Subject: Driverless supply train for long parts, 40 sets a year

Dear design office,

We fit out assembly plants. Our next customer brings extrusions and trim strips to the line on wheeled cantilever racks, now pulled by hand. We need a driverless tow train: a tractor and a four-rack carrier that can part, so that the tractor can drive on alone while the carrier stands at the line. The racks are part of the order. We expect 40 sets a year.

Parts are 1.0 to 1.4 m long, up to 350 mm deep and 110 mm high. A rack takes 200 kg on at least eight levels, with at most 25 kg on a level. One operator should be able to change a rack without lifting it, and opening a bay by hand should take no more than 80 N.

Coupled and ready to travel, the train must stay within 4.6 m long, 2.3 m wide and 2.1 m high, because of the fire doors. The floor slab allows 2,200 kg for the full train. It travels at 0.8 m/s or more and takes bends of 5 m radius. The tractor alone has to turn round in a 2.1 m aisle. It runs on 24 V, tows for 4 hours on a charge, and charges at its station without anyone plugging it in.

The hall is dry and level. Magnetic tape and RFID tags are already in the floor, and the tractor should follow them. People walk in the same aisles, so the train has to be assessed to ISO 3691-4. Operators at the back of the carrier need an emergency stop within reach.

Our customer compares this with tugger trains, so we aim for a purchase price of EUR 45,000 a set, racks included. How and where you have it made is up to you.

Kind regards,
Project purchasing

**Design reasoning**

## What the train has to pull and pass

Four racks carry 4 x 200 = 800 kg. I budget 911 kg for the empty set: 235 for the tractor, 392 for the carrier and 71 for each rack. The carrier may come out heavier, so I size the drive for a full train of 1,850 kg. At 2% rolling drag that is 1,850 x 9.81 x 0.02 = 363 N. Pull is easy; the doors, the bends and getting a tall rack on and off are the hard parts.

## A tractor inside the carrier

A tractor ahead on a drawbar adds its 1.74 m to a 4.1 m carrier, and breaks the 4.6 m limit. One that drives underneath and lifts needs lifting gear, and wheels for some 1.6 t. I let it drive into a tunnel along the carrier's middle and only tow. The carrier's weight stays on its own four castors, about 400 kg on each against a rating of 800. Towing itself needs no wiring on the carrier; only its safety sensors do.

The tunnel is 530 mm wide between the spines. The tractor's nose covers are 232 high, so they pass 5 mm under the spines where it backs in off centre. The zinc bath can warp the spines, so this gap is to be gauged on each carrier, and the spines straightened where they hang too low.

## Racks close to the floor

Racks on a deck above the 240 mm castors would need a ramp of 240 / sin 8.9° = 1.55 m. Instead, the racks' wheels run on lanes 64 mm above the floor, on either side of the castor housings. The lanes reach 185 mm past the outer floor channel to the ramps' hinges. Half a full rack on the end of one makes 1,330 x 185 / 1,800 mm³ = 137 MPa, which S235 bears. A folding ramp reaches 432 mm from its hinge and lies at 8.9°. Folded up, it closes the bay.

A hand lever swings each ramp through a rod and crank. A 900 N gas spring acts 57 mm from the lever's pivot. That makes 52 N·m, or 57 N at a grip 900 mm up. It holds the ramp shut and balances its weight on the way down. A hook latches the lever to the outer post.

## Arms for short and long parts

Each rack has four uprights and nine levels, 147 mm apart. Arms 20 mm high leave 127 mm for a 110 mm part. The middle uprights are 888 mm apart, so a 1.0 m part reaches across them. If two arms take a level's 25 kg at their tips, each root has 123 N x 410 mm / 600 mm³, about 84 MPa. S355 tube of 20 x 20 x 1.5 is enough. The uprights are loaded harder: if two of them take all 200 kg at the arms' tips, each has 981 N x 425 mm / 1,440 mm³ = 290 MPa at the lowest arm's vent hole, against 355 for S355.

The outer castors stand 100 mm outside the arms' tips and are fixed, so they can't swivel inward under the load. Each takes up to 1,330 N, 70 mm outside the middle of the frame's tube. That makes 1,330 x 70 / 1,500 mm³ = 62 MPa in the strip that carries it.

## Coupling by one pin, guiding by two rails

A 30 mm pin rises into a socket on the carrier. The socket is a slot 42 mm wide across the tunnel, so the pin only pulls. Four rollers between two rails take the side forces, with 2 mm of play to each rail. For jerks I allow 3 kN on the pin, four times the rated pull. It acts 45 mm above the upper bush: 3,000 x 45 / 2,651 mm³ = 51 MPa. Pin and socket are case-hardened 16MnCr5 against wear.

A spring raises the pin, and a gearmotor with a crank presses it down.

## Steering a tractor that is held straight

Inside the rails the tractor can't turn relative to the carrier. With its drive wheels fixed and every carrier castor swivelling, the train would pivot about the tractor's axle, and its tail, 3.3 m behind, would sweep outward. I fix the carrier's rear castors and hang both drive wheels under a turntable. The wheels' speed difference swivels it by up to 60°. With 2,302 mm from steering axis to fixed castors, a 5 m bend needs atan(2,302 / 5,000) = 25°.

When the pin goes down, a peg locks the turntable, and the tractor turns on the spot like any two-wheeled vehicle.

## Drive torque against grip

Each 400 W servo gives 1.27 N·m. Through 24:1 at 92% that is 28 N·m, or 374 N at a 75 mm wheel radius. Two wheels give 748 N against the 363 N needed. At 3,000 rpm the speed is 0.98 m/s.

Springs press each wheel down with an estimated 820 N. At a friction of 0.6 the pair grips with 984 N, more than the rated pull. At the rated 28 N·m the pinion loads the gearbox shaft with 28 / 0.042 / cos 20° = 709 N, under its 1,050 N limit. The motors could briefly give three times the torque, so the drives are set to cap it at 41 N·m a wheel, which makes 1,039 N. That costs no pull, as the tyres slip at 984 / 2 x 0.075 = 37 N·m.

The milled aluminium gear case is also the swing arm, which saves a separate bracket and its alignment. Axle, gear and pinion are 42CrMo4.

## Made without dies

At 40 sets a year, tooling doesn't pay. The carrier and racks are sawn tube and laser-cut plate, welded and hot-dip galvanised. Where one tube would seal another, a 10 mm hole inside the joint lets air and zinc through. The bath can warp the frame, so tunnel rails and hinge lugs are bolted on afterwards, with 2.5 mm of adjustment each way.

The tractor's chassis is laser-cut S235, welded and powder coated. The turntable's and bridge's bearing seats are milled after welding. Its twelve nose covers have eight shapes; eight moulds for 480 covers a year would work against the price, so they are printed in PETG. Castors, slewing ring, gearmotors, gas springs and most of the electronics are bought.

## Power, sensors and cables

A 25.6 V, 84 Ah battery feeds both drives through a fuse, an isolator and a contactor. An inductive pad under the rear nose charges it. Tape sensors and a tag reader follow the floor's marks. Two safety scanners look out at opposite corners.

The scanner field depends on a coded tag beside the socket and a safety switch on the pin. A broken lead reads "no tag" or "pin up", and never gives a towing tractor the narrow field. The harness lies in notches in the bulkheads, and the motor cables come up through the slewing ring, where they only twist.

## Assembly and service

The carrier is welded and galvanised; then come rails, lugs, castors, levers, racks and ramps. In the tractor, the guide rollers, the front bay's electronics and the pin module go in first. The drive unit is built on the bench and raised into the chassis as one. Noses, the other electronics and the battery follow, and the lids and side panels close last.

The drive wheels come off through windows behind the side panels. With a dead battery, a key at either nose releases the brakes, and a screw reached through the lid lowers the pin.

## Check against the brief

**Size:** met as drawn, at 4.15 x 2.28 x 1.89 m with the ramps shut. The width is only 24 mm under the limit, so it is to be measured on the first carrier.

**Mass:** 1,711 kg full by budget, perhaps 1,850 kg; met on either figure against 2,200 kg, to be weighed.

**Parts and levels:** met, with nine levels for the eight asked, 127 mm between arms for 110 mm, 410 mm of reach for 350 mm, and a frame of 1.62 m for 1.4 m.

**Rack load:** the arms and uprights are met by calculation at rest; jolts come on top, so the loaded rack is to be tested on the move.

**Speed:** met, 0.98 m/s against 0.8. **5 m bend:** met in steering angle; grip in the bend is to be tested.

**Parting:** met as drawn. The pin sinks 55 mm, to 17 mm under the socket, and the tractor drives out forward. A pedal-worked floor lock holds the carrier; whether it also holds while a rack is pushed up the ramp is to be tested.

**Turning alone:** met in size, within a circle of 1.82 m in the 2.1 m aisle; the scanners' fields for so narrow an aisle are to be tested.

**Four hours:** missed once the battery ages. 2,150 Wh at an estimated 520 W is 4.1 h when new, but 3.3 h at 80% of its capacity. The battery must grow to at least 105 Ah, which still gives 4.1 h at 80% of its capacity; the draw measured with the carrier's scanners on must settle its size.

**24 V, charging, tape and tags:** met on the tractor. The charging pad is bought with its transmitter, which goes to the station with each set. The tractor clears the floor by only 18 mm, so the transmitter has to be let into it, and the customer has yet to agree to that.

**Opening force:** to be tested. Leaving the shut position takes 57 N, within the 80 N, but the gas spring is damped, so the rest of the stroke needs a trial, and so does lifting the ramp off the floor, which I estimate at 70 N.

**One operator:** missed for full racks. If nearly all of its weight rests on the climbing wheels, a rack of 271 kg needs up to 271 x 9.81 x (sin 8.9° + 0.02) = 464 N. Above 100 kg of goods, two people are needed. Each bay needs a braked hand winch to haul the rack up and let it down.

**Rear emergency stop:** met, with a radio stop on each rear outer post.

**ISO 3691-4:** missed as it stands, and the assessment is still to come. No sensor watches the coupled carrier's flanks, tail or ramps, and site rules alone don't protect people in the aisles. The carrier needs safety scanners for its flanks and tail, set high and looking down so that they stay within the 2.3 m, and a switch on each ramp that stops the train unless it is shut. A plug that mates as the tractor backs in must link them to it.

**Price:** not costed, so the EUR 45,000 isn't shown yet. Stock sections and printed covers serve it; the charging transmitter, the carrier's sensors, the winches and the larger battery add to it.

The rack's base is the main trade-off. With the outer castors under the arms' tips, I estimate that a full rack would tip at 13°, but at only 9° if the goods lay 100 mm further out, and it would lean up to 8.3° on the ramp. Goods must lie against the uprights, but care alone won't ensure that. So the castors stand 100 mm further out, and the ramps with them: the rack tips at about 18°, or at 14° with its goods 100 mm out, and leans by up to asin(64 / 545) = 6.7°. That takes 200 mm of the train's width. Coupled, the train only runs forward. The tractor's 18 mm of ground clearance needs the level floor that the brief describes.

The model that follows has no carrier scanners, ramp switches or plug, no winches and no larger battery yet. Next come:

1. Tilt a full rack with its goods out at the arms' tips.
2. Lay out the carrier's sensors and their plug.
3. Place the winches and try one with a full rack.
4. Measure the draw, then size the battery and find room for it.
5. Cost the set.

All five hold up the release, and so do the tests and the ISO 3691-4 assessment above.

design.py (build123d, millimetres) builds the pieces and their assembly, and ends with product, the parts list, where each made piece names the folder of its shop programs. Its other words: bodies: what moves as one, the first standing still; joins: how the copies of a body hold; joints: a tree, each at 0 in the pose drawn; stops: copies that meet at the end of a range; loops: pins that close a linkage; couples: gears, screws, belts and cables; followers: pushed along until they touch; rolls: how it runs on the floor; springs: their two ends; cables: drawn only; order: each copy with the way it comes from, and how far; show: about six seconds of the product at work; along: threaded on before the wire is fixed; carries: the load of its use; yearly: how many are made in a year; spec: the ratings, loads, sizes and flows of such a product; drives: what moves each axis; tools: tool points with their payload. Part 1 of 5:

FILE: design.py
"""A four-bay portal carrier with folding ramps, four cantilever racks, and the driverless tractor that tows it.

x runs across, y along, z up; the tractor's nose points to -y. Sizes are those of the quarter x > 0, y > 0.
"""

from functools import cache
from math import acos, atan2, cos, degrees, dist, pi, radians, sin, tan

from build123d import *


# ---- Stock sections: width, height, wall; round ones: diameter, wall
BEAM, POST, RAIL, BRACE = (40, 60, 3), (40, 60, 2), (40, 40, 2), (25, 25, 2)
CROSS, WING, CHANNEL, LOCK_SEAT = (40, 15, 2), (20, 60, 2), (60, 30, 4), (100, 40, 3)
LEVER, TIE, SQUARE, ARM, END_RAIL = (35, 35, 2), (15, 100, 1.5), (30, 30, 2), (20, 20, 1.5), (20, 50, 2)
ROOF, PUSH, LOOP = (60, 2), (30, 2), (25, 2.5)
PITCH = {3: 0.5, 4: 0.7, 5: 0.8, 6: 1, 8: 1.25, 10: 1.5, 12: 1.75}
CLEAR = {3: 3.4, 4: 4.5, 5: 5.5, 6: 6.6, 8: 9, 10: 11, 12: 13}
PLUG_LIP, LEAD_IN, TIGHT = 3, 0.5, 0.02  # TIGHT: interference of a press fit
RIVET_NUT = {5: (7, 12), 6: (9, 15), 8: (11, 17)}  # hole, length: they give thin tube a full thread
SLEEVE, SLEEVE_HOLE = (12, 1.5), 12.5  # where a bolt crosses a tube, a sleeve takes its load off the walls
VENT = 10

# ---- Carrier: floor
CHANNEL_X, CHANNEL_TOP, FLOOR_END = (468, 865), 60, 1845
CROSS_X, CROSS_Y = (273, 1060), 1825
BAY_Y, TRACK_Y, TRACK_W = 901, 681, 340  # middle of a ramp, its tracks from there, their width
LANE_X, LANE_W, LANE_T, LANE_LIP, LANE_NOSE = (262, 1092), 306, 4, 28, 35
LANE_TOP = CHANNEL_TOP + LANE_T
TUNNEL_X, TUNNEL_L, TUNNEL_FLARE, TUNNEL_R = 258, 3360, (15, 130), 120  # guiding face, its straight length, each mouth's angle and length
TUNNEL_BENDS = [("FEED", TUNNEL_FLARE[1]), ("BEND", TUNNEL_FLARE[0], TUNNEL_R), ("FEED", TUNNEL_L), ("BEND", TUNNEL_FLARE[0], TUNNEL_R), ("FEED", TUNNEL_FLARE[1])]
TUNNEL_BOLT_Y, ADJUST = 65, 2.5  # from each lane's middle; how far the rails and the hinge lugs can be set each way after the zinc bath
HOUSING_L, HOUSING_TOP, HOUSING_T, HOUSING_LIP, HOUSING_WINDOW = 930, 286, 2, 26, (300, 45, 98)  # window: length, height, middle
CASTOR_Y, BEARER_Y, PAD, PAD_BORE = 1070, 72, (116, 184, 12), 70
RIB_W, GUSSET, CROP = 70, (45, 6, 6), 6  # a rib's width at the bearer; a gusset's height, tip and distance from the housing's end; their cropped corner
CASTOR_X = sum(CHANNEL_X) / 2
# Castors: wheel diameter, tread width, height, trail, plate, hole pattern, screw
BIG_CASTOR = (200, 50, 240, 55, (110, 135, 6), (80, 105), 10)  # standard 135 x 110 plate
RACK_CASTOR = (175, 50, 231, 40, (85, 105, 4), (60, 80), 8)  # standard 105 x 85 plate
FIXED_CASTOR, REAR_CASTOR = ((*c[:3], 0, *c[4:]) for c in (RACK_CASTOR, BIG_CASTOR))  # the carrier's rear pair is fixed, and holds its line
SMALL_CASTOR = (100, 40, 128, 38, (85, 105, 4), (60, 80), 8)  # standard 105 x 85 plate

# ---- Carrier: frames
FRAME_Y, INNER_X, OUTER_X = 1800, 285, 638
BEAM_TOP, POST_TOP, SPINE_END, SPINE_DRAIN = 297, 1888, 2050, 1270
INSIDE, OUTSIDE = INNER_X - BEAM[0] / 2, INNER_X + BEAM[0] / 2  # faces of spine and inner posts
BEAM_UNDER, TUNNEL_TOP = BEAM_TOP - BEAM[1], BEAM_TOP - BEAM[0]
SILL_UNDER, CROSS_TOP = TUNNEL_TOP - BEAM[1], CHANNEL_TOP + CROSS[1]
BASE_END, SILL_END, MIDDLE_SILL_END, HANGER_X, WEB = 770, 850, 890, 780, (75, 6)
BUMPER_Y, BUMPER_END = 2025, 1040
WING_X, WING_L, WING_ANGLE = 1018, 135, 32
TOP_BAR_Z, RAIL_TOP, RAIL_END, MID_BAR_Z = 1845, 1397, 674, 1059
RAFTER_X, RAFTER_ANGLE = 643, 37  # middle of its foot, lean from upright
STAY_X, STAY_ANGLE, STAY_CAP = 862, 20, (50, 8)
KNEE_RUN, KNEE_RISE, STRUT_RUN, STRUT_FOOT = 200, 182, 178, 18
ROOF_Z, ROOF_BOLTS, ROOF_PLATE = 1808, 90, (70, 140, 8)
BOLT_PLATE, FOOT_PLATE = (46, 4), (62, 36, 6)
PUSH_Z, PUSH_R, PUSH_DROP = 1376, 90, 30
PUSH_BENDS = [("FEED", 45), ("BEND", PUSH_DROP, PUSH_R), ("FEED", 72), ("TURN", 90), ("BEND", 90, PUSH_R), ("FEED", 2 * (INNER_X - PUSH_R)),
              ("BEND", 90, PUSH_R), ("FEED", 72), ("TURN", -90), ("BEND", PUSH_DROP, PUSH_R), ("FEED", 45)]  # level ends to butt the posts
BUFFER, BUFFER_Y, BUFFER_Z, BUFFER_PLATE = (30, 30), 340, 320, (50, 48, 8)
SOCKET_PLATE, SOCKET, SOCKET_FLANGE, SOCKET_PCD, SOCKET_R = (110, 10), (32, 56, 36), (96, 8), 78, 0.8
SOCKET_SLOT, SOCKET_FUNNEL = 42, (6, 5)  # the bore is a slot across the tunnel; how much its mouth widens, over what height
LOCK_X, LOCK_Y, LOCK_L, LOCK_HOLES, LOCK_LIFT, LOCK_FOOT = 345, 1995, 140, (104, 64), 32, (70, 22)
LOCK_SQUEEZE = 8  # the lock is so much higher than its seat, which loads its spring
TAG_X, BARREL = 85, (18, 3, 24, 4)  # the coded tag and its switch, beside the pin: thread, how far each stands proud, its nut's diameter and height
POST_HOLES, STOP_BOX, STOP_BOX_Z, STOP_TAB = (1127, 1172), (60, 70, 40), 1080, (24, 4)  # on the rear posts a radio stop hangs from these holes
STRAP_X, STRAP = 730, (14, 3)  # of conductive rubber; it trails on the floor

# ---- Ramp, as it stands shut: x outward and z upward from its hinge
HINGE, RAMP_SWING = (1080, 82), 98.9
CHEEK_T, LUG_T, TREAD_T, TREAD_X, TREAD_Z = 4, 8, 3, 14, (18, 432)  # the tread runs on 12, to a feather edge at the floor
TIP_EDGE = 1
UNDER_X = TREAD_X + TREAD_T
EDGE_BREAK = 0.3  # ground on the cut edges of the ramps' treads and the racks' decks
CHEEK = [(-16, -16), (16, -16), (22, 16), (44, 64), (44, 248), (25, 339), (UNDER_X, 339), (UNDER_X, 418), (8, 418), (-10, 395), (-16, 330)]
CHEEK_HOLES = [(6, z, 6) for z in (181, 247)]
TIE_Z, LUG_TOE, HINGE_SLEEVE = 122, (14, 31), (16, 14, 24, 3)  # sleeve: journal, its length, flange, its thickness
LUG_BOLTS, LUG_TAIL, THICK_WASHER = [(x, -4) for x in (-150, -94, -38)], -164, (8.4, 21, 4)  # the bolts through the lane's lip, from the hinge
LOCATING_L, HINGE_SHIMS = CHEEK_T + 2, 2  # the journal of the sleeve next to the crank, and the washers under it
SKID_T = 1.5
SKID = [(42.5, 249), (27, 339), (UNDER_X + SKID_T / 2, 370)]
SKID_HOLE = (12, -147, 17)  # diameter, from the track's middle, from the skid's lower edge
TIP_STRIP, TIP_Z, MARKER = (1.5, 16), 402, (238, 48, 3)
GUARD, GUARD_BOLTS = (23, 3), (-78, 78)
GUIDE_Y, GUIDE_T, GUIDE_H, GUIDE_W, BLADE_T = (212, 1660), 6, 40, 58, 3  # the faces that guide the wheels; each stands 8 clear of its wheel, so that the keel finds its way
GUIDE_Z, FLARE, GUIDE_LEAN, GUIDE_SCREWS = (28, 424, 530), 22, 15, (44, 212, 384)
CRANK_T, CRANK_BOLT, CRANK_PIN = 8, (-3, 68), (4, 112)
CRANK = [(-2, 48), (18, 56), (26, 112), (2, 132), (-20, 100), (-66, 100), (-66, 82), (-28, 82), (-22, 56)]
SPACER_D, SPACER_TAP = 24, 16
REST_BRACKET = [(1005, 75), (1042, 75), (1045, 165), (1028, 184), (962, 148), (993, 101), (1005, 101)]
REST_Y, REST_T, REST_BLOCK, REST_BOLTS = 1832, 6, (970, 1038, 128), ((984, 146), (1022, 146))

# ---- Hand lever: x outward and z upward from its pivot
PIVOT, LEVER_HEEL, LEVER_LEAN, LEVER_KINK, LEVER_R = (742, 325), 18, 2.5, 4, 300
LEVER_LOW, LEVER_HIGH = 643, 370
LEVER_BENDS = [("FEED", LEVER_LOW), ("BEND", LEVER_KINK, LEVER_R), ("FEED", LEVER_HIGH)]
LOOP_BELOW, LOOP_R, LOOP_ANGLE, LOOP_DROP, LOOP_REACH, LOOP_BLOCK = 16, 45, 56, 179, 141, 56
LOOP_SLOPE = (LOOP_DROP - 2 * LOOP_R) / sin(radians(LOOP_ANGLE))
LOOP_BENDS = [("FEED", LOOP_REACH - LOOP_R - LOOP_SLOPE * cos(radians(LOOP_ANGLE))), ("BEND", LOOP_ANGLE, LOOP_R), ("FEED", LOOP_SLOPE),
              ("BEND", 180 - LOOP_ANGLE, LOOP_R), ("FEED", LOOP_REACH - LOOP_R - LEVER[0])]
FORK_GAP, FORK_T, FORK_X, SHORT_FORK_X, FORK_TOP = 38, 6, (672, 764), 716, 341
ROD_PIN, GAS_PIN, GAS_TOP, EAR_T, EYE_W, EYE_L = (33, 178), (-58, -12), (696, 597), 8, 14, 43
PIVOT_D, PIVOT_BUSH, PIVOT_BOSS = 12, (12.05, 14, 20, 16, 1), 20  # bush: bore, outside, flange, length, flange's thickness
ROD_EAR_BOLTS, LEVER_DRAIN = (160, 191), (6, 137)  # along the lever from its pivot
POST_EAR, POST_EAR_BOLTS, EAR_BOSS_D = (634, 565, 620), [(651, 577), (651, 607)], 20  # its inner, lower and upper edge
LEVER_GUIDE, LEVER_GUIDE_Z, LEVER_GUIDE_SCREWS = (608, 732, 16, 3), 777, (620, 656)
LEVER_MOUTH = (20, 18)  # angle and length of each guide's flared end
GAS_D, GAS_BODY, GAS_TRAVEL = 22, 190, (-6, 64)  # the lever uses 0 to 54 of its 70
LATCH_BELOW, LATCH_REACH, LATCH_SWING, LATCH_T, LATCH_PIN, LATCH_STOP = 132, 72, 25, 5, (8, 22), 21
LATCH_PLAY, LATCH_DEPTH = 1.5, 8  # behind the catch pin; below its middle
LATCH_STUD = (10, 16, 10.5)  # journal, collar, collar's height: the hook passes the post by 8, and the lever's guides let it stray by 5
LATCH_TAIL, LATCH_ARM, LATCH_EYE, SPRING_LUG = (46, -14, -2), 12, (3, 4), (16, 17, 4)  # tail: end, lower and upper edge; eye: diameter, from the edge
LATCH_SPRING = (1, 8, 30, 44, 68)  # wire, outside, coils, free, fitted: 24 N, which is 7 N at the tail
DAMPER_AT, DAMPER = 610, (25, 30)  # along the lever from its pivot

# ---- Rack
RACK_X, RACK_Y, RACK_L, RACK_W, DECK_TOP, DECK_T = 630, 936, 1620, 600, 336.5, 1.5
UPRIGHT_X, UPRIGHT_Y, RACK_TOP = -170, (-763, -444, 444, 763), 1840  # from the rack's middle
RACK_FRAME_Z = DECK_TOP - DECK_T - SQUARE[1] / 2
ARM_L, ARM_RISE, ARM_LOW, ARM_PITCH, ARM_LEVELS = 410, 2, 499, 147, 9
ARM_Z = [ARM_LOW + k * ARM_PITCH for k in range(ARM_LEVELS)]
RACK_CASTOR_X, RACK_CASTOR_Y, CASTOR_STRIP = (-230, 355), 691, (90, 10)  # the outer pair stands 100 outside the arms' tips, against tipping, and is fixed, so it can't swivel in under the load
PEDAL_W, PEDAL_PIN = 36, (14, -24)  # the fixed castors' wheel brake, from the middle of their plate
PEDAL = [(8, -19), (50, -19), (70, -30), (94, -30), (94, -35), (68, -35), (50, -27), (40, -61), (32, -58), (30, -29), (8, -29)]
KEEL, KEEL_HEAD, KEEL_WAY_TOP, KEEL_WAY_OVER = (30, 20, 6), (48, -160, 20), 296, 12  # keel: width, thickness, point; its head: width, start, length
END_PAD, PAD_BOLTS, SIGN, SIGN_Y = (8, 48), (-220, 0, 220), (150, 42, 2), {-1: -208, 1: -355}

# ---- Tractor
TRACTOR_Y, NOSE, HALF_W, BELLY, ROOF_TOP = -1232, 860, 242, 18, 242
BODY_END, WALL_X, WALL_T, FLOOR_T, LID_T, BULK_T = 643, 220, 10, 20, 4, 8
FLOOR_TOP, WALL_TOP = BELLY + FLOOR_T, ROOF_TOP - LID_T
DRIVE_BULK, MID_BULK, END_BULK = 232, 430, BODY_END - BULK_T  # their faces toward the middle
DECK_Z, DECK_PLATE_T, SMALL_CASTOR_AT = SMALL_CASTOR[2], 15, (128, 536)
SHELF_TOP = DECK_Z + DECK_PLATE_T
SLOT, LIGHT_Z, LIGHT_X, LIGHT_Y, LIGHT_T = (100, 115), (157, 187), 76, 669, 6
LENS_WALL, LIGHT_STRIP, LIGHT_LEAD = 1.5, (12, 2), (6, 12)  # strip: height, thickness; its lead's hole: diameter, from the lens's end
POD_TOP, RECESS_X, RECESS_Y, RECESS_TOP, WINDOW, WINDOW_Z = 232, 42, 822, 226, 40, 173  # the pods pass under the carrier's spines
POD_X, POD_R, POD_WALL, POD_EDGE, POD_BOSS, POD_NOTCH = RECESS_X + 0.5, 12, 3, 2, 14, (110, 175, 714)  # notch for the cables: its sides and its end
SHELF_T, SCANNER_Z, BUTTON_Z, CAMERA_Z = 6, 57, 210, WINDOW_Z + WINDOW / 2  # tops of the lower shelves, of the upper ones, and of the camera
SHELF_X, SHELF_WINDOW = 52, (80, 206, 658, 742)
RUB_X, RUB_END, RUB_CORNER = 252, 876, 12  # the rear shelves stand out beyond their covers, level with the tunnel's rails
COVER_SCREWS = {"upper pod": [(96, 657), (212, 657), (154, 750)], "lower pod": [(62, 680), (62, 840), (136, 842)],
                "upper nose": [(0, 680), (0, 750)], "lower nose": [(-26, 686), (26, 686)]}
COVER_SCREWS["rear pod"] = COVER_SCREWS["lower pod"]
BUTTONS, BUTTON_HOLE, WELL_W = [(x, 700) for x in (190, 146, 108)], 22.5, 52  # stop, reset, brake release; the front ones stand in the open, ahead of the carrier's gable
STOP_H = ROOF_TOP - BUTTON_Z  # the mushroom stands 10 proud of its cover, and passes under the carrier with the lids
LIFT_AT, LID_TAPER = (612, 195), (12, 24)  # an M12 hole at each end of each wall takes a hoist ring; the rear lid's corners lead it in between the spines
PANEL_END, PANEL_T, PANEL_SCREWS = 585, 8, (-560, -200, 200, 560)
PANEL_Z = {"upper": (SLOT[1], WALL_TOP - 0.5), "lower": (BELLY, SLOT[0])}
LID_SEAM, LID_SCREWS = 434, {"end": (470, 610), "middle": (-390, -130, 130, 390)}
DUCT, TRIM = (116, 210, 196), (2, 5)  # a notch in the bulkheads' top: its sides and its floor; edge trim: thickness, lip
NOSE_WAY_X, NOSE_WAY_Z, SIDE_HOLE, NOSE_HOLE, SHELF_HOLE = 150, 170, 40, 32, 16
SCANNER_AT, SCANNER, SCANNER_HOLES = (197, 813), (80, 38, 70, 80), (56, 66)  # scanner: width and height of its body, diameter and top of its head
CAMERA_Y, CAMERA_L, TAPE = 798, 40, (164, 30, 25)
GUIDE_ROLLER_AT, GUIDE_ROLLER, ROLLER_HUB = (206, 375), (100, 20), (10.5, 24, 24)  # 2 of play to each of the tunnel's rails
WHEEL_WINDOW = (150, 165)  # half its length, its top: the wheels swing into it, and come off through it

# ---- Steering: both drive modules hang under a turntable, and swivel it by the difference of their speeds
STEER, TURNTABLE_R, TURNTABLE_Z, TURNTABLE_T, BRIDGE = 60, 215, 164, 12, (176, 12)
SLEWING, SLEWING_PCD, SLEWING_STEP = (80, 122, 165, 20), (97, 148), 2  # bore, race, outside, height of each ring
TONGUE_W, TONGUE_R = 32, 10  # the bridge's tongue and the radius at its root
TURNTABLE_TOP = TURNTABLE_Z + TURNTABLE_T
SEAT_DEPTH, SEAT_PLAY, CABLE_BORE = 3, 0.04, 72  # both seats are milled after welding, and their pilots centre the rings
SEAT_Z = TURNTABLE_TOP - SEAT_DEPTH
BRIDGE_Z = SEAT_Z + SLEWING_STEP + SLEWING[3] - SEAT_DEPTH
STUD_D, STUD_L, PEG_X, PEG_TIP, PEG_PLAY = 16, 27, 42, 198, 0.5
ANGLE_RING, ANGLE_HEAD, ANGLE_HEAD_X = (172, 188, 14), (30, 50, 14), 110

# ---- Drive module, right-hand side; y and z from the axle
WHEEL_D, WHEEL_W, WHEEL_X, TYRE_T = 150, 50, 164, 12
AXLE_Z = WHEEL_D / 2
MODULE, GEAR_TEETH, PINION_TEETH, GEAR_W, BACKLASH, PLANETARY = 2, 42, 21, 20, 0.15, 12
CENTRES, PINION_ANGLE = MODULE * (GEAR_TEETH + PINION_TEETH) / 2, 30
PINION_AT = (CENTRES * cos(radians(PINION_ANGLE)), CENTRES * sin(radians(PINION_ANGLE)))
CASE_X, CASE_T, COVER_T, POCKET = 114, 47, 20, 25  # the pocket's floor stands 2 off the gear, and stops the shaft if its bearing fails
CASE_R, LOBE_R, CASE_WALL, EYE_R = 56, 47, 10, 20
SWING_AT, SWING, TAIL_END, TAIL_Z, TAIL_R, TAIL_HOLE = (124, -33), 3, -128, (-23, 3), 12, 22
INNER_BEARING, OUTER_BEARING, SEAL = (20, 28.6, 47, 14), (25, 32, 47, 12), (25, 40, 7)  # 6204 and 6005, both C3; DIN 3760
BEARING_SEAT = OUTER_BEARING[2] - TIGHT  # of the outer bearing, which locates the axle, N7
SLIDING_SEAT, BEARING_FLOAT = INNER_BEARING[2] + 0.02, 0.4  # of the inner one, G7, and the room behind it
INNER_JOURNAL, OUTER_JOURNAL = INNER_BEARING[0] + TIGHT / 2, OUTER_BEARING[0] + TIGHT / 2  # k6
COLLAR, GEAR_HUB, AXLE_KEY = (30, 4), (28, 4), (6, 18)  # DIN 6885 keys
WHEEL_KEY, PINION_KEY = (6, 32), (5, 18)
GEARBOX, GEARBOX_SINK, GEARBOX_SPIGOT, GEARBOX_PCD, GEARBOX_SHAFT = (70, 72), 8, (52, 3), 62, (16, 35)  # 70 mm planetary flange
MOTOR_W, MOTOR_L, BRAKE_L, ENCODER_L, MOTOR_PLUG = 60, 66, 30, 20, (16, 18, -12)  # socket: width, height, its mouth from the axis
CASE_TAP, DOWEL_DEPTH, AXLE_TAP, SCREW_RECESS = 14, 12, 20, (73, 4)
DOWEL_PILOT, DOWEL_SLIP, DOWEL_SLOT = 4.8, 5.03, (1, 10)  # the cover slips over ISO 2338 dowels of 5 m6; its slot: play along it, depth
SWING_BUSH, SWING_SLEEVE, SWING_LUG_T = (20, 23, 30, 15, 1.5), (12.5, 50.4), 10
SPRING_Y, SPRING, SPRING_GUIDE, SPRING_TUBE = -105, (4.5, 40, 10, 122, 80), (42, 6, 28), (16, 2.5)  # spring: wire, outside, coils, free, fitted
DROOP_WASHER = (10.5, 30, 2.5)

# ---- Tow pin
PIN_Y, PIN_D, PIN_TOP, PIN_STROKE, PIN_TAP = 288, 30, 295, 55, 18
PIN_BLOCK, PIN_BLOCK_Z, PIN_BUSH, PIN_WIPER, BLOCK_SCREWS = (50, 128), (166, 236), (36, 25), 5, (14, 182, 222)
SHOE_TOP, SHOE_T, SHOE_X, SHOE_L, LOCK_POST = 160, 10, (-60, 36), 40, (28, 8, 75)  # the shoe's side passes crank and shaft by 4
RELEASE_Y, RELEASE_L, RELEASE_BORE, RELEASE_TAP, SHOE_TAIL = 68, 70, 14, 10, (24, 80)  # the hand release's screw: from the pin, length, its head's bore, thread in the housing
ROLLER, PIN_CRANK_X, PIN_CRANK_T, PIN_CRANK_HUB, PIN_SHAFT, PIN_KEY = (19, 11), 40, 10, 15, 12, (4, 8)
PIN_CRANK_BORE = PIN_SHAFT + 0.02
PIN_AXIS_Z = SHOE_TOP + ROLLER[0] / 2 - PIN_STROKE / 2
PIN_PLATE_X, PIN_PLATE_T, PIN_MOTOR, PIN_FLANGE, PIN_MOTOR_PILOT = 54, 6, (52, 120), (68, 5, 54), 32  # flange: width, thickness, hole pitch
PIN_SPRING, PIN_SPIGOT = (2.8, 34, 14, 146, SHOE_TOP - SHOE_T - FLOOR_TOP), (25, 7, 32)  # 50 N with the pin up, 130 N with it down
SWITCH_X, SWITCH_T, SWITCH_L = SHOE_X[0] - 1, 8, 32
SWITCH_Z = SHOE_TOP - SHOE_T / 2
SWITCHES = {"pin up": (264, SWITCH_Z), "pin down": (264, SWITCH_Z - PIN_STROKE), "pin safe": (292, SWITCH_Z - PIN_STROKE)}
CARRIER_SWITCH_L = 50

# ---- Electrics: middle x, y, seat z; length, width, height; columns of sockets, and the sockets in their order
UNITS = {
    "Servo drive": ((72, -376, FLOOR_TOP), (90, 96, 36), 3, "plus, brake, encoder, minus, logic, motor, torque off, CAN, release"),
    "Contactor": ((152, -280, FLOOR_TOP), (70, 46, 40), 2, "left, right, coil, in"),
    "Release unit": ((-146, -282, FLOOR_TOP), (90, 60, 40), 3, "supply, left, right, rear key, front key, service"),
    "Fuse holder": ((128, 560, SHELF_TOP), (130, 44, 26), 6,
                    "main, charger plus, switched, charger minus, left minus, converter plus, right minus, converter minus, battery minus, drives, battery plus, spare"),
    "DC converter": ((-140, 520, SHELF_TOP), (90, 44, 34), 4, "computer, release, safety, board, right, left, plus, minus"),
    "Radio receiver": ((-120, 584, SHELF_TOP), (60, 44, 30), 2, "antenna, contacts"),
    "Computer": ((-116, -536, SHELF_TOP), (110, 104, 35), 5,
                 "antenna, tag, supply, front camera, charger, battery, front tape, rear camera, rear tape, service, left CAN, screen, Ethernet, board CAN, right CAN"),
    "Safety controller": ((126, -536, SHELF_TOP), (84, 100, 35), 4,
                          "Ethernet, stop loop, supply, radio, front reset, left torque, angle, rear reset, front scanner, right torque, pin, rear stop, front stop, carrier, contactor, rear scanner"),
}
EAR, UNIT_SOCKET = 7, (12, 6, 20)  # how far a unit's screws stand beyond its ends; a socket's diameter, height and pitch
BATTERY_AT, BATTERY, BATTERY_STRAP, STRAP_Y = (-6, 335), (296, 178, 180), (40, 3, 28), 296
BATTERY_PLAY, CONTACTS_L, NECK = 0.2, 24, (22, 22)
BOARD_AT, BOARD, BOARD_HOLES, STANDOFF = (12, -536), (100, 130, 1.6), [(x, y) for x in (-44, 44) for y in (-59, 0, 59)], 10
BOARD_PLUGS = {"supply": (-42, 40), "stop loop": (-42, 16), "CAN": (-30, 57), "motor": (-42, -20), "buzzer": (-42, -44),
               **{f"light {k + 1}": (10 * k - 4, -57) for k in range(4)}, "pin up": (42, 16), "pin down": (42, 38)}
PAD_AT, CHARGER, TAG, DISPLAY_Y, DISPLAY = (142, 760), (140, 140, 30), (64, 40, 30), 160, (192, 132, 32)
ISOLATOR_AT, ISOLATOR, ISOLATOR_CUP, ISOLATOR_WING = (-10, 496), (76, 76, WALL_TOP - SHELF_TOP), (68, 24), (52, 10, 27)


# ======== Shapes that many pieces share

BASE = (Align.CENTER, Align.CENTER, Align.MIN)
TOP = (Align.CENTER, Align.CENTER, Align.MAX)
X, Y, Z = Vector(1, 0, 0), Vector(0, 1, 0), Vector(0, 0, 1)
SIGNS = (-1, 1)


def at(x=0, y=0, z=0, along=Z, across=None):
    """A place: the piece's z runs along the one direction, its x across."""
    return Plane((x, y, z), x_dir=across or (Y if abs(along.X) > 0.99 else X), z_dir=along)


def leaning(angle, toward, upright=Z):
    return upright * cos(radians(angle)) + toward * sin(radians(angle))


def polar(r, angle, about=(0, 0)):
    return about[0] + r * cos(radians(angle)), about[1] + r * sin(radians(angle))


def corners(w, h):
    return [(i * w / 2, j * h / 2) for i in SIGNS for j in SIGNS]


def section(size):
    """A hollow section: round, or rectangular with corners of 1.5 walls."""
    with BuildSketch() as s:
        if len(size) == 2:
            Circle(size[0] / 2)
            Circle(size[0] / 2 - size[1], mode=Mode.SUBTRACT)
        else:
            w, h, wall = size
            RectangleRounded(w, h, 1.5 * wall)
            RectangleRounded(w - 2 * wall, h - 2 * wall, wall / 2, mode=Mode.SUBTRACT)
    return s.sketch


def tube(size, length, start=0, end=0, holes=()):
    """A length of tube along z. A mitre makes the +x side reach further up; holes: (place of the mouth, diameter, depth)."""
    with BuildPart() as p:
        extrude(Pos(0, 0, -3 * size[0]) * section(size), length + 6 * size[0])
        split(bisect_by=Plane((0, 0, 0), z_dir=leaning(-start, X)), keep=Keep.TOP)
        split(bisect_by=Plane((0, 0, length), z_dir=leaning(-end, X)), keep=Keep.BOTTOM)
        for mouth, d, depth in holes:
            with Locations(mouth):
                Cylinder(d / 2, depth, align=TOP, mode=Mode.SUBTRACT)
    return p.part


def vents(size, side, *places, through=False, off=(0, 0)):
    """Vent holes in one wall of a tube, or through both."""
    width = size[0] if side.X else size[1]
    return [(at(*(side * width / 2 + Vector(*off, z)), side), VENT, width if through else size[2]) for z in places]


def outline(points, r=0, holes=()):
    """A flat shape through the points, with round corners and holes (x, y, diameter)."""
    turns = sum(a[0] * b[1] - b[0] * a[1] for a, b in zip(points, [*points[1:], points[0]]))
    with BuildSketch() as s:
        Polygon(*(points if turns > 0 else points[::-1]), align=None)
        if r:
            fillet(s.vertices(), r)
        for x, y, d in holes:
            with Locations((x, y)):
                Circle(d / 2, mode=Mode.SUBTRACT)
    return s.sketch


def box(x0, x1, y0, y1):
    return [(x0, y0), (x1, y0), (x1, y1), (x0, y1)]


def plate(points, t, r=0, holes=(), plane=Plane.XY):
    """A flat piece, half of its thickness on each side of the plane."""
    with BuildPart() as p:
        extrude(plane * outline(points, r, holes), t / 2, both=True)
    return p.part


def folded(points, t, r):
    """The section of sheet that is bent at the points of its middle line, with inside radius r."""
    with BuildSketch() as s:
        with BuildLine():
            FilletPolyline(*points, radius=r + t / 2)
        trace(line_width=t)
    return s.sketch


def turned(profile):
    """A round piece about z, from the points (diameter, z) of its section."""
    with BuildPart() as p:
        revolve(Plane.XZ * outline([(d / 2, z) for d, z in profile]), Axis.Z)
    return p.part


def mouths(part, *rims):
    """The round edges that are given as (diameter, z)."""
    return [e for e in part.edges().filter_by(GeomType.CIRCLE) if any(dist((2 * e.radius, e.arc_center.Z), rim) < 0.005 for rim in rims)]


def mirrored(part, plane):
    with BuildPart() as p:
        add(part.mirror(plane))
    return p.part


def ring(bore, d, length):
    return turned([(bore, 0), (d, 0), (d, length), (bore, length)])


def bend_path(bends):
    """The middle line of bent tube that starts along z and first bends toward x, and the place of its end."""
    here, heading, toward, edges = Vector(), Z, X, []
    for word, amount, *radius in bends:
        if word == "FEED":
            edges.append(Edge.make_line(here, here := here + heading * amount))
        elif word == "TURN":
            toward = leaning(amount, heading.cross(toward), toward)
        else:
            centre = here + toward * radius[0]
            middle, end = (centre - leaning(-a, heading, toward) * radius[0] for a in (amount / 2, amount))
            edges.append(Edge.make_three_point_arc(here, middle, end))
            here, heading, toward = end, leaning(amount, toward, heading), leaning(-amount, heading, toward)
    return Wire(edges), Plane(here, x_dir=toward, z_dir=heading)


def bent(size, bends):
    with BuildPart() as p:
        sweep(section(size), bend_path(bends)[0])
    return p.part


@cache
def tapped(d, depth):
    """A blind tapped hole along -z: the thread, and three pitches of drilled hole with its point."""
    core, end = round(d - PITCH[d], 1), -depth - 3 * PITCH[d]
    return turned([(0, 0), (d, 0), (d, -depth), (core, -depth), (core, end), (0, end - 0.3 * core)])


@cache
def sunk(d, t):
    """A countersunk hole along -z for an ISO 10642 screw."""
    head = 2.24 * d + 0.2
    return turned([(0, 0), (head, 0), (CLEAR[d], (CLEAR[d] - head) / 2), (CLEAR[d], -t), (0, -t)])


def teeth(count):
    """An involute spur gear of 20 degrees, with a tooth on +x."""
    r, pressure = MODULE * count / 2, radians(20)
    base, root, tip = r * cos(pressure), r - 1.25 * MODULE, r + MODULE
    involute = lambda a: tan(a) - a
    half = lambda q: degrees((pi * MODULE / 2 - BACKLASH) / (2 * r) + involute(pressure) - involute(acos(min(base / q, 1))))
    foot = max(base, root)
    radii = [foot + (tip - foot) * k / 4 for k in range(5)]
    with BuildSketch() as s:
        with BuildLine():
            for k in range(count):
                a, b = 360 * k / count, 360 * (k + 1) / count
                for side in SIGNS:
                    Spline(*[polar(q, a + side * half(q)) for q in radii])
                    if foot > root:
                        Line(polar(root, a + side * half(foot)), polar(foot, a + side * half(foot)))
                ThreePointArc(polar(tip, a - half(tip)), polar(tip, a), polar(tip, a + half(tip)))
                ThreePointArc(polar(root, a + half(foot)), polar(root, (a + b) / 2), polar(root, b - half(foot)))
        make_face()
    return s.sketch


def hull(*circles):
    """The outline of a band round circles (x, y, r) that are listed counter-clockwise."""
    pairs = list(zip(circles, [*circles[1:], circles[0]]))
    normals = [degrees(atan2(b[1] - a[1], b[0] - a[0]) - acos((a[2] - b[2]) / dist(a[:2], b[:2]))) for a, b in pairs]
    with BuildSketch() as s:
        with BuildLine():
            for k, (a, b) in enumerate(pairs):
                CenterArc(a[:2], a[2], normals[k - 1], (normals[k] - normals[k - 1]) % 360)
                Line(polar(a[2], normals[k], a), polar(b[2], normals[k], b))
        make_face()
    return s.sketch


# ======== Carrier

def channel(length):
    w, h, t = CHANNEL
    with BuildPart() as p:
        with BuildSketch():
            Rectangle(w, h, align=(Align.CENTER, Align.MIN))
            with Locations((0, t)):
                Rectangle(w - 2 * t, h, align=(Align.CENTER, Align.MIN), mode=Mode.SUBTRACT)
        extrude(amount=length)
    return p.part


def make_floor_channel():
    return channel(2 * FLOOR_END)


def make_keel_way():
    """The rack's keel runs in it, and holds the rack against starting and braking."""
    return channel(CHANNEL_X[1] - CHANNEL_X[0] + 2 * KEEL_WAY_OVER)


def make_cross_tube():
    """The hole in its side takes the earthing strap's rivet nut."""
    return tube(CROSS, CROSS_X[1] - CROSS_X[0], holes=[(at(-CROSS[0] / 2, 0, STRAP_X - CROSS_X[0], -X), RIVET_NUT[5][0], CROSS[2]), *vents(CROSS, Y, HANGER_X - CROSS_X[0], through=True)])


TUNNEL_BOLT_X = TUNNEL_X + SQUARE[0] / 2
TUNNEL_BOLTS = [k * (BAY_Y + j * TRACK_Y) + i * TUNNEL_BOLT_Y for k in SIGNS for j in SIGNS for i in SIGNS]


def make_lane():
    """The track of two rack wheels: lips up at the sides, a nose down at the hinge. The hinge lugs are bolted to its lips, and the tunnel's rail under its slots."""
    t, side = LANE_T, LANE_W / 2 - LANE_T / 2
    x0, x1 = LANE_X
    lip_end = HINGE[0] - 10  # clear of the hinge's bolts
    with BuildPart() as p:
        extrude(Plane.YZ.offset(x0) * folded([(-side, LANE_LIP), (-side, t / 2), (side, t / 2), (side, LANE_LIP)], t, t), lip_end - x0, dir=X)
        extrude(Plane.XZ * folded([(lip_end - t, t / 2), (x1 - t / 2, t / 2), (x1 - t / 2, t - LANE_NOSE)], t, t), LANE_W / 2 - 2 * t, both=True)
        with BuildSketch():
            with Locations(*[(TUNNEL_BOLT_X, s * TUNNEL_BOLT_Y) for s in SIGNS]):
                SlotCenterToCenter(2 * ADJUST, CLEAR[8])
        extrude(amount=t, mode=Mode.SUBTRACT)
        with Locations(*[at(HINGE[0] + x, 0, HINGE[1] + z - CHANNEL_TOP, Y) for x, z in LUG_BOLTS]):
            Cylinder(CLEAR[8] / 2, LANE_W, mode=Mode.SUBTRACT)
    return p.part


def make_hinge_lug():
    """The tread of the open ramp lies on its toe; the hinge's bolt goes into its tapped hole. Its own bolts have room, and are tightened once the ramp swings freely."""
    low, sole = LANE_TOP - HINGE[1], LANE_TOP - LANE_NOSE - HINGE[1]
    heel, toe = (polar(z, 90 - RAMP_SWING, polar(UNDER_X, -RAMP_SWING)) for z in LUG_TOE)
    shape = [(LUG_TAIL, low), (-20, low), (-20, sole), (12, sole), (toe[0], toe[1] - 10), toe, heel, (15, 0), (15, 15), (-18, 15), (LUG_TAIL, 12)]
    return plate(shape, LUG_T, 3, [(0, 0, 8), *[(*c, 8 + 2 * ADJUST) for c in LUG_BOLTS]], Plane.XZ)


def make_tunnel_rail():
    """The tractor's guide rollers run on it; its flared ends lead them in. It is galvanised on its own, and set to a gauge; rivet nuts sit in the upper holes, and the lower ones drain it."""
    straight = bend_path(TUNNEL_BENDS[:2])[1]
    with BuildPart() as p:
        sweep(section(SQUARE), bend_path(TUNNEL_BENDS)[0])
        with Locations(*[at(*straight.offset(TUNNEL_L / 2 + y).origin, Y) for y in TUNNEL_BOLTS]):
            Cylinder(RIVET_NUT[8][0] / 2, SQUARE[1], mode=Mode.SUBTRACT)
    return p.part


def make_housing_plate():
    """The notch seats the keel's way; the castor is seen to through the window."""
    t, end = HOUSING_T, HOUSING_L / 2 - HOUSING_T / 2
    with BuildPart() as p:
        extrude(folded([(HOUSING_LIP, -end), (0, -end), (0, end), (HOUSING_LIP, end)], t, t), HOUSING_TOP - CHANNEL_TOP, dir=Z)
        with Locations((0, 0, KEEL_WAY_TOP - CHANNEL[1] - CHANNEL_TOP)):
            Box(2 * t, CHANNEL[0] + 1, CHANNEL[1], align=BASE, mode=Mode.SUBTRACT)
        with BuildSketch(at(0, 0, HOUSING_WINDOW[2] - CHANNEL_TOP, X)):
            RectangleRounded(*HOUSING_WINDOW[:2], 4)
        extrude(amount=t, both=True, mode=Mode.SUBTRACT)
    return p.part


BEARER_Z = BIG_CASTOR[2] + PAD[2] + RAIL[1] / 2


def make_castor_bearer():
    length = CHANNEL_X[1] - CHANNEL_X[0] - HOUSING_T
    return tube(RAIL, length, holes=vents(RAIL, X, 15, length - 15))


def make_castor_pad():
    return plate(box(-PAD[0] / 2, PAD[0] / 2, -PAD[1] / 2, PAD[1] / 2), PAD[2], 6, [(0, 0, PAD_BORE), *[(*c, BIG_CASTOR[6]) for c in corners(*BIG_CASTOR[5])]])


def housing_web(*edge):
    """It stands on the floor channel, inside a housing plate; its cropped corner clears their weld and lets the zinc run."""
    return plate([(0, CROP), (CROP, 0), (HOUSING_LIP, 0), *edge, (0, edge[-1][1])], HOUSING_T, plane=Plane.XZ)


def make_housing_rib():
    """It laps the outer bearer, and takes the castor's side force down to the floor channel."""
    return housing_web((RIB_W, BEARER_Z - RAIL[1] / 2 - CHANNEL_TOP), (RIB_W, BEARER_Z - CHANNEL_TOP))


def make_housing_gusset():
    """Opposite the plate's outer lip: the two hang the floor channel by both its flanges."""
    return housing_web((GUSSET[1], GUSSET[0]))


def make_hanger():
    return tube(RAIL, SILL_UNDER - CROSS_TOP, holes=vents(RAIL, Y, STRUT_FOOT, through=True))


def make_tunnel_web():
    return plate(box(-WEB[0] / 2, WEB[0] / 2, CROSS_TOP, SILL_UNDER), WEB[1], 2, plane=Plane.YZ)


def make_sill():
    return tube(BEAM, SILL_END - OUTSIDE, holes=vents(BEAM, -Y, HANGER_X - OUTSIDE))


def make_middle_sill():
    return tube(BEAM, MIDDLE_SILL_END - OUTSIDE, holes=[*vents(BEAM, -Y, HANGER_X - OUTSIDE), *vents(BEAM, Y, STAY_X - OUTSIDE)])


def make_spine():
    frames, both = [SPINE_END + k * FRAME_Y for k in (-1, 0, 1)], lambda y: (SPINE_END - y, SPINE_END + y)
    return tube(BEAM, 2 * SPINE_END, holes=[*vents(BEAM, X, *frames, through=True, off=(0, (BEAM[0] - BEAM[1]) / 2)), *vents(BEAM, X, *both(BUMPER_Y)),
                                            *vents(BEAM, -X, *both(SPINE_DRAIN), off=(0, -VENT / 2)),
                                            *vents(BEAM, -Y, *frames, *both(FRAME_Y + POST[1] / 2 + KNEE_RUN))])


def make_base_beam():
    return tube(BEAM, BASE_END - OUTSIDE, holes=vents(BEAM, X, OUTER_X - OUTSIDE))


def make_tunnel_beam():
    return tube(BEAM, 2 * INSIDE)


def make_bumper():
    return tube(BEAM, BUMPER_END - OUTSIDE, holes=[*vents(BEAM, Y, OUTER_X - OUTSIDE), *vents(BEAM, -Y, HANGER_X - OUTSIDE)])


def make_wing():
    return tube(WING, WING_L, start=90 - WING_ANGLE)


def make_inner_post():
    """The roof tube's bolts pass through its head, and one more through its foot."""
    bolts = [(at(0, POST[1] / 2, z, Y), CLEAR[8], POST[1]) for z in (FOOT_PLATE[1] / 2, *[ROOF_Z + s * ROOF_BOLTS / 2 - BEAM_TOP for s in SIGNS])]
    bars = vents(POST, X, PUSH_Z - BEAM_TOP, TOP_BAR_Z - BEAM_TOP - 10, through=True)
    return tube(POST, POST_TOP - BEAM_TOP, holes=[*bolts, *bars, *vents(POST, Y, KNEE_RISE, PUSH_Z - BEAM_TOP)])


def make_middle_post():
    bolts = [(at(0, RAIL[1] / 2, ROOF_Z + s * ROOF_BOLTS / 2 - BEAM_TOP, Y), CLEAR[8], RAIL[1]) for s in SIGNS]
    return tube(RAIL, POST_TOP - BEAM_TOP, holes=[*bolts, *vents(RAIL, -X, MID_BAR_Z - BEAM_TOP, TOP_BAR_Z - BEAM_TOP - 10)])


def make_outer_post():
    """Its broad faces have two holes for a radio stop, and those for the post ear's sleeves and the rivet nuts of the lever's guides."""
    rows = [*[(OUTER_X, z, RIVET_NUT[5][0]) for z in POST_HOLES], *[(*c, SLEEVE_HOLE) for c in POST_EAR_BOLTS], *[(x, LEVER_GUIDE_Z, RIVET_NUT[6][0]) for x in LEVER_GUIDE_SCREWS]]
    holes = [(at(BEAM[0] / 2, x - OUTER_X, z - BEAM_TOP, X), d, BEAM[0]) for x, z, d in rows]
    return tube(BEAM, RAIL_TOP - RAIL[1] - BEAM_TOP, holes=[*holes, *vents(BEAM, -X, KNEE_RISE, through=True)])


def make_cross_bar():
    return tube(POST, 2 * INSIDE)


def make_side_rail():
    return tube(RAIL, RAIL_END - OUTSIDE, holes=vents(RAIL, Y, OUTER_X - OUTSIDE, through=True))


def make_rafter():
    return tube(RAIL, (RAFTER_X - OUTSIDE) / sin(radians(RAFTER_ANGLE)), start=-RAFTER_ANGLE, end=90 - RAFTER_ANGLE)


STAY_RISE = (STAY_X - OUTSIDE - STAY_CAP[0] / 2 + 3) / tan(radians(STAY_ANGLE))


def make_stay():
    return tube(RAIL, STAY_RISE / cos(radians(STAY_ANGLE)), start=-STAY_ANGLE, end=-STAY_ANGLE)


def make_stay_cap():  # the stay's head butts under it instead of a long scarf
    w, t = STAY_CAP
    return plate(box(0, w, -w / 2, w / 2), t, 2, [(w / 2, 0, VENT)])


KNEE_ANGLE = degrees(atan2(KNEE_RUN, KNEE_RISE))
STRUT_RISE = BEAM_UNDER - CROSS_TOP - STRUT_FOOT
STRUT_ANGLE = degrees(atan2(STRUT_RUN, STRUT_RISE))


def make_knee_brace():
    return tube(BRACE, dist((0, 0), (KNEE_RUN, KNEE_RISE)), start=-KNEE_ANGLE, end=90 - KNEE_ANGLE)


def make_strut():
    return tube(BRACE, dist((0, 0), (STRUT_RUN, STRUT_RISE)), start=-STRUT_ANGLE, end=90 - STRUT_ANGLE)


ROOF_SPAN = (RAIL[1] / 2 + ROOF_PLATE[2], FRAME_Y - POST[1] / 2 - ROOF_PLATE[2])


def make_roof_tube():
    return tube(ROOF, ROOF_SPAN[1] - ROOF_SPAN[0])


def make_roof_plate():
    """The middle hole vents the tube in the zinc bath."""
    w, h, t = ROOF_PLATE
    return plate(box(-w / 2, w / 2, -h / 2, h / 2), t, 6, [(0, 0, 20), *[(0, s * ROOF_BOLTS / 2, CLEAR[8]) for s in SIGNS]], Plane.XZ)


def make_bolt_plate():
    """Spreads the roof bolts' load over the post's wall."""
    (w, t), h = BOLT_PLATE, ROOF_PLATE[1]
    return plate(box(-w / 2, w / 2, -h / 2, h / 2), t, 3, [(0, s * ROOF_BOLTS / 2, CLEAR[8]) for s in SIGNS], Plane.XZ)


def make_foot_plate():
    """Two stand on the spine, and the post's foot is bolted between them."""
    w, h, t = FOOT_PLATE
    return plate(box(-w / 2, w / 2, 0, h), t, 2, [(0, h / 2, CLEAR[8])], Plane.XZ)


def make_push_bar():
    return bent(PUSH, PUSH_BENDS)


def make_buffer_plate():
    w, h, t = BUFFER_PLATE
    return plate(box(-w / 2, w / 2, 0, h), t, 2, [(0, BUFFER_Z - BEAM_TOP, 8)], Plane.YZ)


SOCKET_SCREWS = [polar(SOCKET_PCD / 2, a) for a in (90, 210, 330)]


def make_socket_plate():
    w, t = SOCKET_PLATE
    return plate(box(-INSIDE, INSIDE, -w / 2, w / 2), t, 0, [(0, 0, SOCKET[1] + 2 * SOCKET_R), (TAG_X, 0, BARREL[0]), *[(*c, 8) for c in SOCKET_SCREWS]])


def make_socket():
    """A case-hardened bush with a funnel below. Its slot leaves side forces to the guide rollers; z = 0 is the underside of its flange."""
    (bore, d, length), (flange, t), (wider, rise), low = SOCKET, SOCKET_FLANGE, SOCKET_FUNNEL, -SOCKET_PLATE[1]
    with BuildPart() as p:
        add(turned([(bore + wider, low), (d - 2, low), (d, low + 1), (d, 0), (flange, 0), (flange, t), (d, t), (d, low + length), (bore, low + length), (bore, low + rise)]))
        fillet(mouths(p.part, (d, 0), (d, t)), SOCKET_R)
        with BuildSketch(Plane.XY.offset(low)):
            SlotOverall(SOCKET_SLOT, bore)
        extrude(amount=length, mode=Mode.SUBTRACT)
        with Locations(*SOCKET_SCREWS):
            Cylinder(CLEAR[8] / 2, t, align=BASE, mode=Mode.SUBTRACT)
    return p.part


def make_lock_seat():
    return tube(LOCK_SEAT, LOCK_L, holes=[(at(v, -LOCK_SEAT[1] / 2, LOCK_L / 2 + u, -Y), RIVET_NUT[6][0], LOCK_SEAT[2]) for u, v in corners(*LOCK_HOLES)])


CROSS_Z = CHANNEL_TOP + CROSS[1] / 2


def make_earthing_strap():
    w, t = STRAP
    return plate(box(-w / 2, w / 2, -CROSS_Z, w / 2), t, 2, [(0, 0, CLEAR[5])], Plane.XZ)


# ======== Ramp and lever

def make_ramp_cheek():
    """The window takes the tie, the hole the hinge's sleeve."""
    with BuildPart() as p:
        with BuildSketch(Plane.XZ):
            add(outline(CHEEK, 3, [(0, 0, HINGE_SLEEVE[0] + 0.6), *CHEEK_HOLES]))
            with Locations((UNDER_X + TIE[0] / 2, TIE_Z)):
                RectangleRounded(TIE[0] + 0.4, TIE[1] + 0.4, 1.5, mode=Mode.SUBTRACT)
        extrude(amount=CHEEK_T / 2, both=True)
    return p.part


def flanged_sleeve(length):
    d, _, flange, t = HINGE_SLEEVE
    return turned([(8.5, 0), (d - 1, 0), (d, 0.5), (d, length), (flange, length), (flange, length + t), (8.5, length + t)])


def make_hinge_sleeve():
    """The bolt clamps it to the lug, and the cheek floats on it with 5 of room to each side."""
    return flanged_sleeve(HINGE_SLEEVE[1])


def make_locating_sleeve():
    """One to a ramp: the cheek next to the crank turns between its flange and the washers under it, with 1 of play to each side."""
    return flanged_sleeve(LOCATING_L)


TREAD_W = TRACK_W - 2 * CHEEK_T

GUIDE_OFF = [abs(g - BAY_Y) - TRACK_Y for g in GUIDE_Y]  # from the middle of each track, away from the bay's middle
GUIDE_BOLT = 40  # from the guiding face


def tread(guide):
    """z = 0 is the face that the wheels run on. The underside of its tip is ground to lie on the floor."""
    tip, run = TREAD_Z[1], (TREAD_T - TIP_EDGE) / tan(radians(RAMP_SWING - 90))
    with BuildPart() as p:
        extrude(outline(box(-TREAD_W / 2, TREAD_W / 2, *TREAD_Z), 0, [(guide + GUIDE_BOLT, z, CLEAR[6]) for z in GUIDE_SCREWS]), TREAD_T)
        extrude(Plane.YZ * outline([(tip, TIP_EDGE), (tip, TREAD_T), (tip - run, TREAD_T)]), TREAD_W / 2, both=True, mode=Mode.SUBTRACT)
    return p.part


def make_inner_tread():
    return tread(GUIDE_OFF[0])


def make_outer_tread():
    return tread(GUIDE_OFF[1])


def make_inner_tread_left():
    return mirrored(make_inner_tread(), Plane.YZ)


def make_outer_tread_left():
    return mirrored(make_outer_tread(), Plane.YZ)


def make_ramp_tie():
    middle = TRACK_Y + TRACK_W / 2
    return tube(TIE, 2 * middle, holes=[(at(0, TIE[1] / 2, middle + s * TRACK_Y + y, Y), CLEAR[6], TIE[1]) for s in SIGNS for y in GUARD_BOLTS])


def make_reflector_guard():
    """Two are bolted to the tie's edges, and stand proud of the reflector between them."""
    (w, t), half = GUARD, TREAD_W / 2 - 1
    return plate(box(0, w, -half, half), t, 2, [(TIE[0] / 2, y, CLEAR[6]) for y in GUARD_BOLTS])


def make_ramp_skid():
    d, y, rise = SKID_HOLE
    low, knee = (Vector(x, y, z) for x, z in SKID[:2])
    slope = (knee - low).normalized()
    with BuildPart() as p:
        extrude(Plane.XZ * folded(SKID, SKID_T, SKID_T), TREAD_W / 2, both=True)
        with Locations(at(*(low + slope * rise), Y.cross(slope), Y)):
            Cylinder(d / 2, 2 * SKID_T, mode=Mode.SUBTRACT)
    return p.part


def make_ramp_skid_left():
    return mirrored(make_ramp_skid(), Plane.XZ)


def make_tip_strip():
    return plate(box(-TREAD_W / 2, TREAD_W / 2, -TIP_STRIP[1] / 2, TIP_STRIP[1] / 2), TIP_STRIP[0], 2, plane=Plane.YZ)


HORN = GUIDE_Z[2] - GUIDE_Z[1]
FLARE_OUT, HORN_LIFT = HORN * tan(radians(FLARE)), HORN * tan(radians(GUIDE_LEAN))


def make_guide_foot_right():
    """Lies on the tread; its point is bent clear of the floor, and follows the flare of the blade."""
    low, bend, tip = GUIDE_Z
    horn, length = at(0, 0, bend, leaning(GUIDE_LEAN, Z, X), Y), HORN / cos(radians(GUIDE_LEAN))
    with BuildPart() as p:
        extrude(Plane.XZ * folded([(0, low), (0, bend), (-HORN_LIFT, tip)], GUIDE_T, GUIDE_T), GUIDE_W, dir=Y)
        extrude(horn * outline([(0, 10), (FLARE_OUT, length), (0, length)]), GUIDE_T, both=True, mode=Mode.SUBTRACT)
        with Locations(*[at(0, GUIDE_BOLT, z, X) for z in GUIDE_SCREWS]):
            Cylinder(3, GUIDE_T, mode=Mode.SUBTRACT)
    return p.part


def make_guide_foot_left():
    return mirrored(make_guide_foot_right(), Plane.XZ)


def make_guide_blade_right():
    """Stands on the foot, whose face is x = 0; its flared end leads the wheels in."""
    (low, bend, _), t, h = GUIDE_Z, BLADE_T, GUIDE_H - GUIDE_T
    y, knee, length = t / 2 + 1, bend - 6, HORN / cos(radians(FLARE))
    horn = at(0, y, knee, leaning(FLARE, Z, -Y))
    with BuildPart() as p:
        extrude(Plane.YZ * folded([(y, low + 2), (y, knee), polar(4, 90 - FLARE, (y, knee))], t, t), h, dir=-X)
        with BuildSketch(horn) as s:
            add(outline([(0, 3), (0, 5), (-HORN_LIFT, length + 3), (-HORN_LIFT - h, length + 3), (-h, 5), (-h, 3)]))
            fillet(s.vertices().sort_by(Axis.X)[0], 10)
        extrude(amount=t / 2, both=True)
    return p.part


def make_guide_blade_left():
    return mirrored(make_guide_blade_right(), Plane.XZ)


ROD_Y = FRAME_Y + LEVER[1] / 2 - 1 - EYE_W / 2
CRANK_Y = ROD_Y - EYE_W / 2 - 1 - CRANK_T / 2
SPACER_L = CRANK_Y - CRANK_T / 2 - (BAY_Y + TRACK_Y + TRACK_W / 2)


def boss(d, length):
    """A round spacer with a blind M8 thread in its free end, which is z = 0."""
    with BuildPart() as p:
        add(turned([(0, 0), (d - 1, 0), (d, -0.5), (d, -length), (0, -length)]))
        add(tapped(8, SPACER_TAP), mode=Mode.SUBTRACT)
    return p.part


def make_crank_spacer():
    """Welded to the ramp's cheek; it carries the crank."""
    return boss(SPACER_D, SPACER_L)


def make_ramp_crank():
    return plate(CRANK, CRANK_T, 5, [(*CRANK_BOLT, CLEAR[8]), (*CRANK_PIN, 10.3)], Plane.XZ)


def make_rest_bracket():
    return plate(REST_BRACKET, REST_T, 3, [(*c, CLEAR[8]) for c in REST_BOLTS], Plane.XZ)


REST_TOP = HINGE[1] + CRANK[6][1]
REST_L = REST_Y - REST_T / 2 - (CRANK_Y - CRANK_T / 2)


def make_rest_block():
    """The crank's tail lies on it while the ramp is shut."""
    x0, x1, low = REST_BLOCK
    return plate(box(x0, x1, low, REST_TOP), REST_L, 0, [(*c, 8) for c in REST_BOLTS], Plane.XZ)


def lever_fork(inner):
    """The two forks of a lever are reamed in line after welding, square to the outer post's face."""
    return plate(box(inner, FORK_X[1], BEAM_TOP, FORK_TOP), FORK_T, 3, [(*PIVOT, PIVOT_D)], Plane.XZ)


def make_lever_fork():
    return lever_fork(FORK_X[0])


def make_short_fork():
    """On the bay's side, where it leaves room for the gas spring's eye."""
    return lever_fork(SHORT_FORK_X)


BOSS_HOLE = PIVOT_BOSS + 0.25


def make_pivot_boss():
    """Welded through both of the lever's walls, dressed flush and then reamed; it seats the bushes over their whole length."""
    return ring(PIVOT_BUSH[1], PIVOT_BOSS, LEVER[1])


def make_lever():
    with BuildPart() as p:
        sweep(section(LEVER), bend_path(LEVER_BENDS)[0])
        with Locations(at(0, 0, LEVER_HEEL, Y)):
            Cylinder(BOSS_HOLE / 2, LEVER[1], mode=Mode.SUBTRACT)
        for d, z, way in (*[(SLEEVE_HOLE, z, Y) for z in ROD_EAR_BOLTS], (*LEVER_DRAIN, Y), (SLEEVE_HOLE, DAMPER_AT, X)):
            with Locations(at(0, 0, LEVER_HEEL + z, way)):
                Cylinder(d / 2, LEVER[0] + 1, mode=Mode.SUBTRACT)
        head = bend_path(LEVER_BENDS)[1]
        with Locations(Plane(head.from_local_coords((LEVER[0] / 2, 0, -LOOP_BELOW)), z_dir=head.x_dir)):
            Hole(VENT / 2, 2 * LEVER[2])  # vents the loop
    return p.part


def make_lever_sleeve():
    return tube(SLEEVE, LEVER[0])


def make_post_sleeve():
    return tube(SLEEVE, BEAM[0])


def lever_face(side, z):
    """A point of the lever's inner or outer face, at a height above the pivot."""
    return side * LEVER[0] / 2 / cos(radians(LEVER_LEAN)) - z * tan(radians(LEVER_LEAN)), z


def on_lever(along, out=0):
    """A point from the lever's pivot: so far along its middle, and so far outward."""
    return polar(out, LEVER_LEAN, polar(along, 90 + LEVER_LEAN))


def make_rod_ear():
    (x, z), low, high, half = ROD_PIN, ROD_EAR_BOLTS[0] - 14, ROD_EAR_BOLTS[1] + 14, LEVER[0] / 2 - 2
    shape = [on_lever(low, -half), on_lever(low, half), (x + 15, z - 12), (x + 15, z + 14), on_lever(high, half), on_lever(high, -half)]
    return plate(shape, EAR_T, 3, [(x, z, 8), *[(*on_lever(along), CLEAR[8]) for along in ROD_EAR_BOLTS]], Plane.XZ)


def make_spring_ear():
    x, z = GAS_PIN
    return plate([lever_face(-1, -16), lever_face(-1, 40), (x - 11, z + 12), (x - 11, z - 11), (x + 11, z - 11)], EAR_T, 1, [(x, z, 8)], Plane.XZ)


def make_post_ear():
    (x, z), (inner, low, high), edge = GAS_TOP, POST_EAR, OUTER_X + BEAM[1] / 2
    shape = [(inner, low), (edge, low), (x + 14, z - 12), (x + 14, z + 12), (edge, high), (inner, high)]
    return plate(shape, EAR_T, 3, [(*c, CLEAR[8]) for c in POST_EAR_BOLTS], Plane.XZ)


EAR_BOSS_L = (BEAM[0] + EAR_T) / 2


def make_ear_boss():
    """Welded behind the post ear; it carries the gas spring's upper eye."""
    return boss(EAR_BOSS_D, EAR_BOSS_L)


def make_lever_guide():
    """One on each face of the post: their flared ends gather the lever, and keep it in line with the catch."""
    (x0, x1, h, t), (angle, length) = LEVER_GUIDE, LEVER_MOUTH
    with BuildPart() as p:
        extrude(folded([(x0, 0), (x1, 0), polar(length, angle, (x1, 0))], t, t), h / 2, both=True)
        with Locations(*[at(x, 0, 0, Y) for x in LEVER_GUIDE_SCREWS]):
            Cylinder(CLEAR[6] / 2, t, mode=Mode.SUBTRACT)
    return p.part


def make_loop_handle():
    return bent(LOOP, LOOP_BENDS)


def make_handle_block():
    return tube(LEVER, LOOP_BLOCK)


ROD_ENDS = ((PIVOT[0] + ROD_PIN[0], PIVOT[1] + ROD_PIN[1]), (HINGE[0] + CRANK_PIN[0], HINGE[1] + CRANK_PIN[1]))
ROD_D, ROD_THREAD, ROD_IN = 10, 30, 16  # M10 at both ends; how deep it is screwed into a rod end
ROD_L = dist(*ROD_ENDS) - 2 * (EYE_L - ROD_IN)


def make_link_rod():
    return turned([(0, 0), (ROD_D - 2, 0), (ROD_D, 1), (ROD_D, ROD_L - 1), (ROD_D - 2, ROD_L), (0, ROD_L)])
